**Product**
A hand wrench for spin-on oil filters. One tool adjusts to every common car and van filter.

**Who needs it and why**
- Garages and home mechanics, who now keep a drawer of wrenches that each fit one size.
- Filters sit among pipes and brackets, are wet with oil, and are often worked on by feel with one hand.

**What it must do**
- Grip plain round cans from 65 to 105 mm in diameter.
- Loosen and tighten: hold 15 Nm on an oily can of any size in the range.
- Keep its grip when the user lets go.
- Work alone, without a ratchet or any other tool.
- Go from the largest to the smallest can in 40 seconds or less.

**Room around the filter**
- 40 mm along the can's axis for the tool itself, both to put it on and to use it; the hand has more room further out.
- 160 mm outward from the can's surface on the handle side.

**Loads and surroundings**
- A 150 N pull across the handle's grip must not bend anything for good.
- Anything turned by hand must take a 4 Nm twist.
- Engine oil, damp and years in a toolbox must not seize it.
- Wearing parts can be changed with ordinary workshop tools.

**Mass**
- 320 g at most.

**Business**
- 10,000 a year.
- Factory cost of 8 euros or less, including tooling spread over three years.
- Processes and suppliers are open.

**Design reasoning**

**Getting hold of an oily can**

The can is smooth, oily and anywhere from 65 to 105 mm across. I have 40 mm along its axis. A claw or cap on the can's end needs a ratchet behind it, and the two stacked use more than that, besides being a second tool. Pliers fit the room but let go with the hand. A fabric strap also slackens when released, and it soaks up oil. I want a thin steel band that is drawn tight and stays tight.

A screw does that. A knob turns a spindle, a nut on the spindle pulls the band, and a saddle takes the reaction against the can. The spindle and knob are then also the handle, so nothing is added for the lever.

I can fix one end of the band and draw the other, or draw both. The loop must lose about 3 mm of length per millimetre of can diameter, so 40 mm of range needs 120 mm. With one end fixed the nut travels all of it: 120 mm, plus 13 mm of nut, 25 mm of knob and 17 mm of saddle, is 175 mm, over the 160 mm allowed. Drawing both ends halves the travel to 60 mm. I clamp an end to each of two opposite flats of the nut and pass both legs through the saddle, where their edges also keep the nut from turning.

**The thread: quick enough, but it must not run back**

I assume a hand makes one turn a second. At 2 mm pitch, 60 mm takes 30 turns. At 1.5 mm it takes 40, which leaves nothing in hand. The tangent of the lead angle is 2 / (π × 12.7) = 0.05, far below a greased thread's 0.12 / cos 30° = 0.14, so M14 x 2 holds when released.

The side pull settles the diameter. With 150 N at the knob's rim, the lever to the thread relief beside the collar is 112 mm, so the moment is 16.8 Nm. The relief is 11.3 mm in diameter, with a section modulus of 142 mm³, which gives 118 MPa. Cold-drawn free-cutting steel yields near 400 MPa. An M12 thread would raise the stress by more than half, and people do pull harder than briefs say, so I stay with M14.

The thread is 100 mm long and the nut 13 mm. The nut travels 86.8 mm between its stops, which closes the loop round cans from 117 down to 61 mm. That leaves room to slip over a 105 mm can.

**How hard it grips**

A firm twist is 2.5 Nm. At a friction of 0.12, thread and collar together act like an arm of 2.0 mm, so the pull is 2.5 / 0.0020 = 1,250 N, or 625 N a leg. The smallest can is the worst case. The band wraps about 4.0 radians of it, and the saddle presses with 1.8 times a leg's pull. With 0.15 friction on the can, the torque is 0.15 × 32.5 mm × 625 N × 5.8 = 17.7 Nm, less about 5% lost where the legs rub in the saddle. That is near 17 Nm against 15, but it rests on an assumed friction, so I add bite: 29 pierced dimples whose rims stand 0.2 mm inside the band, and small teeth on the saddle.

**A band that bends often and stays springy**

The band is 301 stainless spring strip, 14.3 x 0.3 mm. Under load it bends round the guides in the saddle, which have a 34 mm radius: 0.15 / 34 × 190,000 = 840 MPa. A leg's 625 N adds 146 MPa over 4.3 mm². The strip springs back from 1,350 MPa. A 0.5 mm strip would reach 1,400 MPa in bending alone and take a set.

The strip is pierced and cropped in a die, which also presses the dimples' rims to a flat crest 0.15 mm wide. A brush then rounds the crests' edges, since sharp rims could cut the fingers that spread the loop. The legs are set outward on a brake, to a 36 mm radius beside the washers, in line with the pull on a large can, and the middle is rolled to one even curve. A small can pulls that set almost straight: at an 18 mm radius this would take up to 0.15 / 18 × 190,000 = 1,580 MPa and part of the set would come out, but at 36 mm it takes 790 MPa. So gentle a set needs long legs: on a 105 mm can the pull leaves the washer at 7°, where legs 14 mm shorter would leave it at 15° and be overbent. Screws hold it, not rivets, so a worn band can be changed with a 10 mm spanner.

**The saddle: bearing, guide and anvil**

The saddle holds a 12 mm bearing, two curved windows and the seat for the can. Milling those windows in every piece would not fit an 8 euro tool. If I allow 15,000 euros for a die, it costs 0.50 euros a piece over 30,000 pieces, so the saddle is die cast, with the die opening along the bore. The windows widen toward the can, which suits both the draft and the spreading legs. I choose aluminium A380, since zinc would add about 35 g and use nearly all the mass margin.

The seat is a shallow vee with 12° flanks. A can touches at 0.208 times its radius from the middle: 6.8 mm out for the smallest and 10.9 mm for the largest. Both points fall on the toothed lands.

The spindle's collar would press on only a narrow ring of aluminium, so a phosphor bronze washer, 15.5 mm across, goes between them. A snap ring on the far side keeps the saddle on when the nut pushes the loop open.

**The knob and the two stops**

The knob is 32 mm over its ribs, which suits a firm twist and stays inside the 40 mm. It is die cast in zinc, cored from its end to save weight, and pressed on a straight knurl. The knurled tail is 11.05 mm across and passes through the nut's 12 mm bore, so the nut can go on first.

Fully open, the nut stops on the spindle's own collar, and the snap ring is spared. Fully closed, it stops on the knob and tries to jack it off, so a circlip backs up the press fit.

The spindle is turned, threaded and knurled from bar. The nut is cold formed, then drilled, tapped, bored and threaded. Both are zinc plated. The screws, their washers, the snap ring and the circlip are bought in standard sizes.

**Putting it together**

The nut runs onto the spindle from the tail end, then the knob is pressed on and the circlip fitted. From the other end come the thrust washer, the saddle and the snap ring, which is pushed in through the saddle's recess. The band's ends are fed through the windows from the can side, and each is clamped with a washer and an M6 x 8 screw with thread lock. Grease goes on the thread, collar and journal.

**Check against the brief**

- Cans of 65 to 105 mm: met, 61 to 117 mm between the stops.
- 15 Nm on an oily can: to be tested; about 17 Nm worked out at 65 mm, and more on larger cans.
- Grip stays when released: met, 0.05 against about 0.14.
- No other tool: met.
- 40 seconds: to be tested; 30 turns.
- 40 mm along the can: met, 32 mm at the knob.
- 160 mm outward: met, about 143 mm.
- 150 N across the handle: spindle met at 118 MPa. On the smallest can the pull makes 24.4 Nm, which could add 750 N to one leg. At 1,375 N the band sees 320 + 840 = 1,160 MPa in the guides, under its limit. Beside the washers, where it pulls the legs' set almost straight, it sees at most 320 + 790 = 1,110 MPa. On a 105 mm can the pull adds 520 N. At 1,145 N the strip takes most of its 7° turn within 2.3 mm of the washer, which draws the 36 mm set to a radius of about 17 mm: 0.15 × 190,000 × (1 / 17 - 1 / 36) = 880 MPa, and 1,150 MPa with the 270 MPa of the pull itself, also under the limit. To be tested: the saddle.
- 4 Nm twist: to be tested. The knurl's bite is shallow, and at the closed stop the nut pushes the knob with about 1.9 kN.
- Oil and damp: to be tested; most parts are plated, stainless, cast or bronze, with grease, but the snap ring and circlip are only blackened.
- Wearing parts: met for the band, which comes off with two screws; to be tested for the thrust washer, since the snap ring sits in a tight recess, and for the nut and spindle, whose thread wears too: the knob must first come off its knurl with a common puller, and hold when pressed on again.
- 320 g: met, 280 g.
- 8 euros: not costed. The castings, the cold-formed nut, the strip and the standard bought parts serve it, but before release the pieces, plating, assembly and all tooling over 30,000 wrenches must be priced and added up.

Four weak spots stay open. The saddle's cheeks are 2 mm at the back and thinner where windows and bevels meet; if they give way in the saddle's test, they must be thickened. Teeth and dimples will mark the paint of a new filter, and the buyer has yet to be asked whether that will do. The slack loop springs to its own shape, so the user may have to spread it by hand over a large can. The pierced rims could still cut the fingers that do so, though their crests are flat and brushed: before release a test must show that they can't, or they must be blunted further. That costs some bite, so the 15 Nm test needs the same blunted rims. Spreading the loop must also work with one hand: if a trial shows that it doesn't, the middle must be rolled to a wider curve than that of an 85 mm can.

design.py (build123d, millimetres) builds the pieces and their assembly, and ends with product, the parts list, where each made piece names the folder of its shop programs. Its other words: bodies: what moves as one, the first standing still; joins: how the copies of a body hold; joints: a tree, each at 0 in the pose drawn; flexible: thin and springy; stops: copies that meet at the end of a range; couples: gears, screws, belts and cables; order: each copy with the way it comes from, and how far; show: about six seconds of the product at work; stands: false if it is held, hung or bolted down; bends: pressed aside as the other moves; yearly: how many are made in a year; spec: the ratings, loads, sizes and flows of such a product; lead: screwed in along its way; tolerances: datums, sizes and fits that matter, by piece.

FILE: design.py
"""Oil filter wrench for cans of 65 to 105 mm: a knob turns a spindle, whose nut draws a steel band through a saddle."""

from math import copysign, cos, inf, radians, sin, tan

from build123d import *


OVERCUT = 0.1

# Die castings
DRAFT, CORE_DRAFT, CAST_R = tan(radians(1)), tan(radians(2)), 0.8
LEAD_IN = 0.3  # at the reamed bores

# Thread: ISO metric M14 x 2, right hand; at a lead angle of 3 degrees it locks itself and keeps the grip
THREAD_D, PITCH, THREAD_ANGLE, THREAD_L = 14, 2, 60, 100
ROOT_D, ROOT_FLAT = 11.6, 0.4
NUT_BORE, NUT_ROOT_D, NUT_ROOT_FLAT = 12, 14.2, 0.25

# Saddle: x = 0 is its back
BACK_W, HORN_ANGLE, WAIST = 38, 23, 13.5
HOLLOW_R = 68  # over the largest can's radius, so that the horns don't pinch the band
VEE_ANGLE, VEE_ROOT_R = 12, 25  # every can seats on two lands, and clears the hollow's middle
TEETH, TOOTH_PITCH, TOOTH_H = 5, 1.2, 0.3  # on each land; they bite, so that a pull on the knob rocks the saddle and tightens the band
SADDLE_L = 21  # the horns end in a narrow land
SADDLE_T = 20
BEVEL_R, BEVEL_W, BEVEL_H = 90, 3.5, 1.4
HUB_D, BOSS_D, HUB_PROUD = 23, 21, 1
BEARING_D, BEARING_L, RECESS_D = 12, 11.5, 14.6
WEB_W, WEB_ANGLE, WINDOW_T = 24, 3, 16
GUIDES_APART, GUIDE_ANGLE, GUIDE_R, GUIDE_SWEEP = 34, 6, 34, 45

# Thrust washer
THRUST_D, THRUST_T = 15.5, 2
THRUST_BORE = 12.5

# Bought pieces
RING_BORE, RING_WIRE, RING_GAP = 11, 1, 3  # DIN 7993 A12 as it sits in its groove
CLIP_BORE, CLIP_D, CLIP_T, CLIP_GAP = 10.5, 14.1, 1, 2  # DIN 471 11 x 1 as it sits in its groove
SCREW_D, SCREW_PITCH, SCREW_L, SCREW_AF, SCREW_HEAD, SCREW_CHAMFER = 6, 1, 8, 10, 4, 0.6  # ISO 4017
WASHER_BORE, WASHER_D, WASHER_T = 6.4, 12, 1.6  # ISO 7089

# Spindle: z = 0 is the face of the collar that bears on the thrust washer
COLLAR_L, COLLAR_CHAMFER = 0.8, 0.3  # the first crest is a plain collar, which takes the thrust and stops the nut
RELIEF_D, RELIEF_W, RELIEF_R = 11.3, 2.4, 1  # the first groove is the threading tool's relief
JOURNAL_D, JOURNAL_L, END_PLAY = BEARING_D - 0.08, 15.8, 0.5
GROOVE_AT, GROOVE_R = THRUST_T + BEARING_L + END_PLAY + RING_WIRE / 2, 0.6  # DIN 7993 groove
SEAT_D, SEAT_L = 11, 20  # the knob's bore
TAIL_D, TAIL_L = SEAT_D - 0.04, 23  # under the bore, so that only the knurl grips and the zinc has room between its teeth
KNURL_D, KNURL_AT = SEAT_D + 0.05, 4  # straight knurl that cuts its own splines; drawn plain at its crests
CLIP_AT, CLIP_GROOVE_W = SEAT_L + 0.3, 1.1  # DIN 471 groove; the circlip keeps the nut from jacking the knob off
END_CHAMFER, THREAD_CHAMFER, SHOULDER_R = 0.4, 0.6, 0.4
CENTRE_DEPTH, CENTRE_ANGLE = 2, 60  # for the tailstock

# Knob: z = 0 is its nose
NOSE_D, NECK_D, NECK_L, RIM_AT = 17.5, 22.5, 11.5, 13.5
HEAD_D, HEAD_END_D, KNOB_L, HEAD_EDGE_R = 30.5, 29.5, 25.5, 2
RIB_CREST_D, RIB_R, RIB_END_R, RIB_L, RIB_STEP, RIBS_A_SIDE = 32, 1.7, 1.4, 9.5, 13, 9
POCKET_D, POCKET_HUB_D, POCKET_DEPTH = 24.5, 16, 11.5

# Nut: z = 0 is its middle
NUT_AF, NUT_L, NUT_D, NUT_FACE_D, NUT_CHAMFER_L, NUT_BLEND_R = 27.5, 13, 31.5, 26.5, 2.2, 3
NUT_SINK = 1.3

# Band: from stop to stop it closes round cans of 117 to 61 mm; its edges, in the saddle's windows, keep the nut from turning
BAND_W, BAND_T = 14.3, 0.3  # EN 10151 temper C1500, which springs back from 1350 MPa; its round edges are drawn square
BAND_HOLE_D, BAND_CORNER = 6.4, 3  # the corners are clipped so that they can't cut a hand
BAND_END_X, BAND_END_Y = NUT_L / 2, (NUT_AF + BAND_T) / 2  # its ends lie on the nut's flats
LOOP_FREE_R = 42.5  # unfitted, its middle is one even curve, that of an 85 mm can, and its legs are straight
SPLAY_FREE_R = 36  # each leg is set outward at the washer's edge, in line with its pull on a large can
# From each end: straight, then radius and degrees outward as drawn, and the radius to which that arc springs back
BAND_LEG = [(BAND_END_X + WASHER_D / 2, 150, 2, SPLAY_FREE_R), (39, 120, 9, inf), (36, 130, -18, LOOP_FREE_R), (1, 46, -36, LOOP_FREE_R)]
BAND_NOSE_FLAT = 1
DIMPLES, DIMPLE_PITCH, DIMPLE_STAGGER = 29, 6, 2.5  # pierced from outside; their rims bite through the oil on the can, and have flat crests so as not to cut a hand
DIMPLE_HOLE_D, DIMPLE_D, DIMPLE_H, DIMPLE_CREST = 0.8, 1.4, 0.2, 0.15

AXIS_Z = RIB_CREST_D / 2
SHOULDER_X = HUB_PROUD + THRUST_T
NUT_AT = 54.5  # from the thrust washer
NUT_X = SHOULDER_X + NUT_AT + NUT_L / 2
OPENING = NUT_AT - COLLAR_L + COLLAR_CHAMFER + NUT_SINK - (THREAD_D - NUT_BORE) / 2  # until the nut's countersink meets the collar
CLOSING = THREAD_L - NUT_L - NUT_AT  # until its face meets the knob
DEGREES_A_MM = 360 / PITCH
KNOB_TURN = 66

ON_BASE = (Align.CENTER, Align.CENTER, Align.MIN)


def corners(sketch, *points):
    return [sketch.vertices().sort_by_distance(point)[0] for point in points]


def thread_grooves(root_d, flat, open_d, start, turns):
    """The turns of a right-hand vee groove along z, from its flat root out to open_d."""
    wide = flat + abs(open_d - root_d) * tan(radians(THREAD_ANGLE / 2))
    with BuildPart(mode=Mode.PRIVATE) as turn:
        with BuildSketch(Plane.XZ):
            Polygon((root_d / 2, -flat / 2), (open_d / 2, -wide / 2), (open_d / 2, wide / 2), (root_d / 2, flat / 2), align=None)
        with BuildLine():
            Helix(PITCH, PITCH, root_d / 2)
        sweep(is_frenet=True)
    return [Pos(Z=start + k * PITCH) * turn.part for k in range(turns)]


def make_spindle():
    """A journal with the snap ring's groove, the collar, the thread, and a tail with the knob's knurl and the circlip's groove."""
    journal, crest, relief, tail, end = JOURNAL_D / 2, THREAD_D / 2, RELIEF_D / 2, TAIL_D / 2, THREAD_L + TAIL_L
    relief_floor = [(relief, COLLAR_L), (relief, COLLAR_L + RELIEF_W)]
    with BuildPart() as spindle:
        with BuildSketch(Plane.XZ) as section:
            Polygon((0, -JOURNAL_L), (journal, -JOURNAL_L), (journal, 0), (crest, 0), (crest, COLLAR_L), *relief_floor,
                    (crest, COLLAR_L + RELIEF_W), (crest, THREAD_L), (tail, THREAD_L), (tail, end),
                    (CENTRE_DEPTH * tan(radians(CENTRE_ANGLE / 2)), end), (0, end - CENTRE_DEPTH), align=None)
            chamfer(corners(section, (journal, -JOURNAL_L), (tail, end)), END_CHAMFER)
            chamfer(corners(section, (crest, COLLAR_L)), COLLAR_CHAMFER)
            chamfer(corners(section, (crest, THREAD_L)), THREAD_CHAMFER)
            fillet(corners(section, (journal, 0), (tail, THREAD_L)), SHOULDER_R)
            fillet(corners(section, *relief_floor), RELIEF_R)
            with Locations((RING_BORE / 2 + GROOVE_R, -GROOVE_AT)):
                Circle(GROOVE_R, mode=Mode.SUBTRACT)
            with Locations((0, THREAD_L + KNURL_AT)):
                Rectangle(KNURL_D / 2, CLIP_AT - KNURL_AT, align=Align.MIN)
            with Locations((CLIP_BORE / 2, THREAD_L + CLIP_AT)):
                Rectangle(tail, CLIP_GROOVE_W, align=Align.MIN, mode=Mode.SUBTRACT)
        revolve(axis=Axis.Z)
        add(thread_grooves(ROOT_D, ROOT_FLAT, THREAD_D + OVERCUT, PITCH, THREAD_L // PITCH), mode=Mode.SUBTRACT)
    return spindle.part


def make_nut():
    """A hexagon with rounded corners; the band's ends are screwed to two of its flats."""
    half, bore = NUT_L / 2, NUT_BORE / 2
    with BuildPart() as nut:
        with BuildSketch(Plane.XZ) as section:
            knee = (NUT_D / 2, half - NUT_CHAMFER_L)
            Polygon((bore, 0), (NUT_D / 2, 0), knee, (NUT_FACE_D / 2, half), (bore + NUT_SINK, half), (bore, half - NUT_SINK), align=None)
            fillet(corners(section, knee), NUT_BLEND_R)
            mirror(about=Plane.XZ)
        revolve(axis=Axis.Z)
        with BuildSketch():
            RegularPolygon(NUT_AF / 2, 6, major_radius=False)
        extrude(amount=half, both=True, mode=Mode.INTERSECT)
        add(thread_grooves(NUT_ROOT_D, NUT_ROOT_FLAT, NUT_BORE - OVERCUT, -half - PITCH, NUT_L // PITCH + 2), mode=Mode.SUBTRACT)
        with Locations(Plane.XZ):
            Hole(SCREW_D / 2)  # tapped M6 from both flats
    return nut.part


def flare(plan, thickness, draft):
    """A block of that plan, with rounded edges, that thickens from the saddle's back toward the horns."""
    with BuildPart(mode=Mode.PRIVATE) as block:
        extrude(plan, amount=thickness, both=True)
        with BuildSketch(Plane.XZ):
            back, front = thickness / 2, thickness / 2 + SADDLE_L * draft
            Polygon((0, -back), (0, back), (-SADDLE_L, front), (-SADDLE_L, -front), align=None)
        extrude(amount=BACK_W, both=True, mode=Mode.INTERSECT)
        fillet(block.edges() - block.faces().filter_by(Axis.X).edges(), CAST_R)
    return block.part


def horned_block(inset=0):
    back = BACK_W / 2 - inset
    front = back + SADDLE_L * tan(radians(HORN_ANGLE))
    with BuildSketch(mode=Mode.PRIVATE) as plan:
        Polygon((0, -back), (0, back), (-SADDLE_L, front), (-SADDLE_L, -front), align=None)
    return flare(plan.sketch, SADDLE_T - 2 * inset, DRAFT)


def window():
    """The way for one leg of the band. Its outer wall is one long arc, round which the taut band bends without kinking."""
    with BuildSketch(mode=Mode.PRIVATE) as plan:
        with BuildLine():
            guide = JernArc((0, GUIDES_APART / 2), (-1, tan(radians(GUIDE_ANGLE))), GUIDE_R, -GUIDE_SWEEP)
            front = (guide @ 1).X
            Polyline(guide @ 1, (front, WEB_W / 2 + front * tan(radians(WEB_ANGLE))), (0, WEB_W / 2), guide @ 0)
        make_face()
    return flare(plan.sketch, WINDOW_T, CORE_DRAFT)


def hollow():
    """The room for the can, a shallow toothed vee that curves on into the horns, and the bevels that widen along both cheeks."""
    cheek = SADDLE_T / 2 + SADDLE_L * DRAFT
    with BuildPart(mode=Mode.PRIVATE) as room:
        with Locations((-WAIST - BEVEL_R - OVERCUT, 0, cheek)):
            Cone(BEVEL_R - BEVEL_W, BEVEL_R, BEVEL_H, align=(Align.CENTER, Align.CENTER, Align.MAX))
            Cylinder(BEVEL_R, SADDLE_T, align=ON_BASE)
        mirror(about=Plane.XY)
        with BuildSketch():
            with BuildLine():
                root = JernArc((-WAIST, 0), (0, 1), VEE_ROOT_R, VEE_ANGLE)
                land = PolarLine(root @ 1, TEETH * TOOTH_PITCH, 90 + VEE_ANGLE)
                flank = JernArc(land @ 1, land % 1, HOLLOW_R, 90 - VEE_ANGLE)
                Polyline(flank @ 1, ((flank @ 1).X, 0), root @ 0)
            make_face()
            with Locations(Location(land @ 0.5, VEE_ANGLE)), GridLocations(0, TOOTH_PITCH, 1, TEETH):
                RegularPolygon(TOOTH_H, 4, mode=Mode.SUBTRACT)
            mirror(about=Plane.XZ)
        extrude(amount=cheek + SADDLE_T, both=True)
    return room.part


def make_saddle():
    """A horned block that bears on the can; its hub stands proud of the cheeks, and ends in a boss on the back."""
    with BuildPart() as saddle:
        add(horned_block())
        with Locations(Plane.YZ.offset(-SADDLE_L)):
            Cone(HUB_D / 2 + SADDLE_L * DRAFT, HUB_D / 2, SADDLE_L, align=ON_BASE)
            Cylinder(BOSS_D / 2, SADDLE_L + HUB_PROUD, align=ON_BASE)
            recess_l = SADDLE_L + HUB_PROUD - BEARING_L
            Cone(RECESS_D / 2 + recess_l * 2 * CORE_DRAFT, RECESS_D / 2, recess_l, align=ON_BASE, mode=Mode.SUBTRACT)
        add(hollow(), mode=Mode.SUBTRACT)
        with Locations(Rot(X=0), Rot(X=180)):
            add(window(), mode=Mode.SUBTRACT)
        _, recess_floor, back, hub_end = saddle.faces().filter_by(Axis.X).group_by(Axis.X)
        fillet(recess_floor.edges() + back.edges().filter_by(lambda edge: not edge.is_closed) + hub_end.edges(), CAST_R)
        with Locations(Plane.YZ.offset(HUB_PROUD)):
            CounterSinkHole(BEARING_D / 2, BEARING_D / 2 + LEAD_IN, counter_sink_angle=90)
    return saddle.part


def make_knob():
    """A conical neck and a ribbed head, cored out from its end."""
    floor, field = KNOB_L - POCKET_DEPTH, RIB_STEP * (RIBS_A_SIDE - 1)
    with BuildPart() as rib:
        Cone(RIB_R, RIB_END_R, RIB_L, align=ON_BASE)
        fillet(rib.edges().sort_by(Axis.Z)[-1], CAST_R)
    with BuildPart() as knob:
        with BuildSketch(Plane.XZ) as section:
            neck, end = [(NOSE_D / 2, 0), (NECK_D / 2, NECK_L)], (HEAD_END_D / 2, KNOB_L)
            pocket = [(POCKET_D / 2, KNOB_L), (POCKET_D / 2 - POCKET_DEPTH * CORE_DRAFT, floor),
                      (POCKET_HUB_D / 2 + (SEAT_L - floor) * CORE_DRAFT, floor), (POCKET_HUB_D / 2, SEAT_L)]
            Polygon((0, 0), *neck, (HEAD_D / 2, RIM_AT), end, *pocket, (0, SEAT_L), align=None)
            fillet(corners(section, end), HEAD_EDGE_R)
            fillet(corners(section, *neck, *pocket[1:]), CAST_R)
        revolve(axis=Axis.Z)
        # Two fields of ribs, with a plain land between them on each side
        for middle in (90, 270):
            with Locations((0, 0, RIM_AT)), PolarLocations(RIB_CREST_D / 2 - RIB_R, RIBS_A_SIDE, middle - field / 2, field, endpoint=True):
                add(rib.part)
        with Locations(Plane.YX):
            CounterSinkHole(SEAT_D / 2, SEAT_D / 2 + LEAD_IN, counter_sink_angle=90)
    return knob.part


def band_bends():
    """The band's middle line from end to end as (straight, radius, degrees, free radius); the nose's radius closes the loop."""
    y, heading = BAND_END_Y, 0
    for straight, radius, turn, _ in BAND_LEG:
        y += straight * sin(radians(heading)) + copysign(radius, turn) * (cos(radians(heading)) - cos(radians(heading + turn)))
        heading += turn
    nose = ((y + BAND_NOSE_FLAT * sin(radians(heading))) / cos(radians(heading)), -180 - 2 * heading, LOOP_FREE_R)
    straights = [row[0] for row in BAND_LEG] + [BAND_NOSE_FLAT]
    arcs = [row[1:] for row in BAND_LEG]
    return [(straight, *arc) for straight, arc in zip(straights + straights[::-1], arcs + [nose] + arcs[::-1])]


def band_line():
    """That line as a wire, and each dimple's place along and across it."""
    with BuildLine(mode=Mode.PRIVATE) as line:
        at, way = Vector(BAND_END_X, BAND_END_Y), Vector(-1, 0)
        for straight, radius, turn, _ in band_bends():
            arc = JernArc(Line(at, at + way * straight) @ 1, way, radius, -turn)
            at, way = arc @ 1, arc % 1
        Line(at, at + way * BAND_LEG[0][0])
    middle = line.wire()
    return middle, [(middle.length / 2 + (k - DIMPLES // 2) * DIMPLE_PITCH, (-1) ** k * DIMPLE_STAGGER) for k in range(DIMPLES)]


def make_band():
    """The origin lies midway between its two screw holes."""
    middle, dimples = band_line()
    with BuildPart() as band:
        with BuildSketch():
            make_face(middle.offset_2d(BAND_T / 2).edges())
        extrude(amount=BAND_W / 2, both=True)
        split(bisect_by=Plane.YZ.offset(BAND_END_X), keep=Keep.BOTTOM)
        chamfer(band.edges().filter_by(Axis.Y).group_by(Axis.X)[-1], BAND_CORNER)
        with Locations(Plane.XZ):
            Hole(BAND_HOLE_D / 2)
        places = [(along / middle.length, Vector(0, 0, across)) for along, across in dimples]
        with Locations([Plane(middle @ u + across, x_dir=(0, 0, 1), z_dir=(middle % u).rotate(Axis.Z, 90)) for u, across in places]):
            Cone(DIMPLE_D / 2, DIMPLE_HOLE_D / 2 + DIMPLE_CREST, BAND_T / 2 + DIMPLE_H, align=ON_BASE)
            Cylinder(DIMPLE_HOLE_D / 2, DIMPLE_D, mode=Mode.SUBTRACT)
    return band.part


def ring(bore, outside, thickness):
    with BuildPart(mode=Mode.PRIVATE) as washer:
        Cylinder(outside / 2, thickness, align=ON_BASE)
        Hole(bore / 2)
    return washer.part


def make_washer():
    return ring(WASHER_BORE, WASHER_D, WASHER_T)


def make_thrust_washer():
    return ring(THRUST_BORE, THRUST_D, THRUST_T)


def make_snap_ring():
    with BuildPart() as snap_ring:
        Torus((RING_BORE + RING_WIRE) / 2, RING_WIRE / 2)
        Box(RING_BORE, RING_GAP, RING_BORE, align=(Align.MIN, Align.CENTER, Align.CENTER), mode=Mode.SUBTRACT)
    return snap_ring.part


def make_circlip():
    with BuildPart() as circlip:
        add(ring(CLIP_BORE, CLIP_D, CLIP_T))
        Box(CLIP_D, CLIP_GAP, CLIP_D, align=(Align.MIN, Align.CENTER, Align.CENTER), mode=Mode.SUBTRACT)
    return circlip.part


def make_band_screw():
    with BuildPart() as screw:
        Cylinder(SCREW_AF / 2 / cos(radians(30)), SCREW_HEAD, align=ON_BASE)
        chamfer(screw.edges().filter_by(GeomType.CIRCLE), SCREW_CHAMFER)
        with BuildSketch():
            RegularPolygon(SCREW_AF / 2, 6, major_radius=False)
        extrude(amount=SCREW_HEAD, mode=Mode.INTERSECT)
        with BuildSketch():
            Circle(SCREW_D / 2)
        extrude(amount=-SCREW_L)
        chamfer(screw.edges().sort_by(Axis.Z)[0], SCREW_CHAMFER)
    return screw.part


def on_axis(x, turn=0):
    """A piece's z along the spindle's axis, its origin at x."""
    return Location((x, 0, AXIS_Z), (0, 90, turn))


def on_flat(side, lift):
    """A piece's z out of one of the nut's two tapped flats."""
    return Location((NUT_X, side * (NUT_AF / 2 + lift), AXIS_Z), (-90 * side, 0, 0))


if __name__ == "__main__":
    washer, band_screw = make_washer(), make_band_screw()
    assembly = Compound(children=[
        Location((0, 0, AXIS_Z)) * make_saddle(),  # Saddle-1
        on_axis(SHOULDER_X, 180 - NUT_AT * DEGREES_A_MM) * make_spindle(),  # Spindle-1
        on_axis(SHOULDER_X + THREAD_L, KNOB_TURN) * make_knob(),  # Knob-1
        on_axis(SHOULDER_X + THREAD_L + CLIP_AT) * make_circlip(),  # Circlip-1
        on_axis(NUT_X) * make_nut(),  # Nut-1
        Location((NUT_X, 0, AXIS_Z)) * make_band(),  # Band-1
        on_axis(HUB_PROUD) * make_thrust_washer(),  # Thrust washer-1
        on_axis(SHOULDER_X - GROOVE_AT) * make_snap_ring(),  # Snap ring-1
        *[on_flat(side, BAND_T) * washer for side in (1, -1)],  # Washer
        *[on_flat(side, BAND_T + WASHER_T) * band_screw for side in (1, -1)],  # Band screw, thread lock
    ])

BAND_SCREWS = ["Band screw, thread lock-1", "Band screw, thread lock-2"]
ON_COLLAR, ON_JOURNAL = [(THRUST_BORE + THREAD_D) / 4, 0, 0], [JOURNAL_D / 2, 0, -BEARING_L / 2]
IN_BEARING, IN_SEAT = [-BEARING_L / 2, BEARING_D / 2, 0], [SEAT_D / 2, 0, SEAT_L / 2]
product = {
    "name": "Oil filter wrench",
    "yearly": 10000,
    "pieces": {
        "Saddle": {"folder": "saddle", "material": "aluminium A380", "finish": "cast aluminium"},
        "Spindle": {"folder": "spindle", "material": "free-cutting steel 11SMnPb30", "finish": "zinc steel"},
        "Knob": {"folder": "knob", "material": "zinc", "finish": "dull grey cast zinc"},
        "Nut": {"folder": "nut", "material": "cold-heading steel C10C", "finish": "zinc steel"},
        "Band": {"folder": "band", "material": "stainless spring steel 301", "finish": "spring steel", "flexible": True},
        "Thrust washer": {"folder": "thrust_washer", "material": "phosphor bronze", "finish": "#806858 bronze"},
        "Snap ring": {"bought": "round wire snap ring DIN 7993 A12", "material": "spring steel", "finish": "blackened steel", "grams": 0.2, "flexible": True},
        "Circlip": {"bought": "circlip DIN 471 11 x 1", "material": "spring steel", "finish": "blackened steel", "grams": 0.5, "flexible": True},
        "Washer": {"bought": "ISO7089 M6"},
        "Band screw, thread lock": {"bought": "ISO4017 M6x8"},  # class 8.8, tightened to 9 Nm
    },
    "bodies": {
        "saddle": ["Saddle-1", "Thrust washer-1"],  # the washer floats in grease and may turn with either side
        "spindle": ["Spindle-1", "Knob-1", "Circlip-1", "Snap ring-1"],
        "nut": ["Nut-1", "Band-1", "Washer-1", "Washer-2", *BAND_SCREWS],
    },
    "joins": [["Spindle-1", "Knob-1", "press"], ["Circlip-1", "Spindle-1", "snap"], ["Snap ring-1", "Spindle-1", "snap"]],
    "joints": [
        {"name": "knob", "type": "hinge", "on": "saddle", "moves": "spindle", "at": [0, 0, AXIS_Z], "axis": [-1, 0, 0],
         "range": [-OPENING * DEGREES_A_MM, CLOSING * DEGREES_A_MM]},
        {"name": "draw", "type": "slide", "on": "saddle", "moves": "nut", "at": [NUT_X, 0, AXIS_Z], "axis": [1, 0, 0],
         "range": [-OPENING, CLOSING]},  # the nut rides on the thread, and only the band ties it to the saddle
    ],
    "couples": [{"follows": "draw", "drive": "knob", "ratio": 1 / DEGREES_A_MM, "between": ["Nut-1", "Spindle-1"]}],
    "stops": [
        {"joint": "draw", "at": -OPENING, "between": ["Nut-1", "Spindle-1"]},
        {"joint": "draw", "at": CLOSING, "between": ["Nut-1", "Knob-1"]},
    ],
    "bends": [["Band-1", "Saddle-1"]],

    "order": [
        {"put": ["Spindle-1"]},
        {"put": ["Nut-1"], "from": [1, 0, 0], "travel": 82, "lead": PITCH, "at": [NUT_X, 0, AXIS_Z]},
        {"put": ["Knob-1"], "from": [1, 0, 0], "travel": 60},
        {"put": ["Circlip-1"], "from": [1, 0, 0], "travel": 20},
        {"put": ["Thrust washer-1"], "from": [-1, 0, 0], "travel": 20},
        {"put": ["Saddle-1"], "from": [-1, 0, 0], "travel": 35},
        {"put": ["Snap ring-1"], "from": [-1, 0, 0], "travel": 60},
        {"put": ["Band-1"], "from": [-1, 0, 0], "travel": 150},
        {"put": ["Washer-1"], "from": [0, 1, 0], "travel": 10},
        {"put": [BAND_SCREWS[0]], "from": [0, 1, 0], "travel": 20},
        {"put": ["Washer-2"], "from": [0, -1, 0], "travel": 10},
        {"put": [BAND_SCREWS[1]], "from": [0, -1, 0], "travel": 20},
    ],

    "show": [{"move": {"knob": -OPENING * DEGREES_A_MM}, "seconds": 2.8}, {"move": {"knob": 3.5 * DEGREES_A_MM}, "seconds": 3.2}],
    "stands": False,
    "tolerances": {
        "Spindle": {"general": "ISO 2768-mK", "datums": [ON_COLLAR, ON_JOURNAL], "features": [
            {"at": ON_JOURNAL, "size": "h8", "ra": 0.8},
            {"at": [TAIL_D / 2, 0, THREAD_L + KNURL_AT / 2], "size": "h8"},  # also the knurl's blank
            {"at": [KNURL_D / 2, 0, THREAD_L + SEAT_L / 2], "size": [0, 0.07]},  # over its crests
            {"at": [CLIP_BORE / 2, 0, THREAD_L + CLIP_AT + CLIP_T / 2], "size": "h11"},
            {"at": [0, 0, -JOURNAL_L], "place": 0.1}]},
        "Saddle": {"datums": [[HUB_PROUD, THRUST_D / 2, 0], IN_BEARING], "features": [
            {"at": IN_BEARING, "size": "H8", "ra": 0.8},
            {"at": [HUB_PROUD - BEARING_L, (BEARING_D + RING_WIRE / 2) / 2, 0], "place": 0.25}]},
        "Knob": {"datums": [[THREAD_D / 2, 0, 0], IN_SEAT], "features": [{"at": IN_SEAT, "size": "H7"}]},
        "Nut": {"general": "ISO 2768-mK", "features": [
            {"at": [NUT_AF / 6, side * NUT_AF / 2, 0], "place": 0.1} for side in (1, -1)]},  # keeps the screws' tips off the spindle
        "Thrust washer": {"general": "ISO 2768-mK", "datums": [[THREAD_D / 2, 0, 0]], "features": [
            {"at": [THREAD_D / 2, 0, THRUST_T], "place": 0.1}]},
    },
    "spec": {
        "size": [243, 56, 32],
        "grams": 280,
        "work": [{"drive": "knob", "by": "hand", "out": "draw", "travel": OPENING + CLOSING, "newtons": 560}],  # at 1.2 Nm, greased
        "loads": [{"on": "Knob-1", "newtons": 150, "way": [0, 1, 0], "at": [SHOULDER_X + THREAD_L + RIM_AT, 0, AXIS_Z]},
                  {"joint": "knob", "newton_metres": 4}],
    },
}
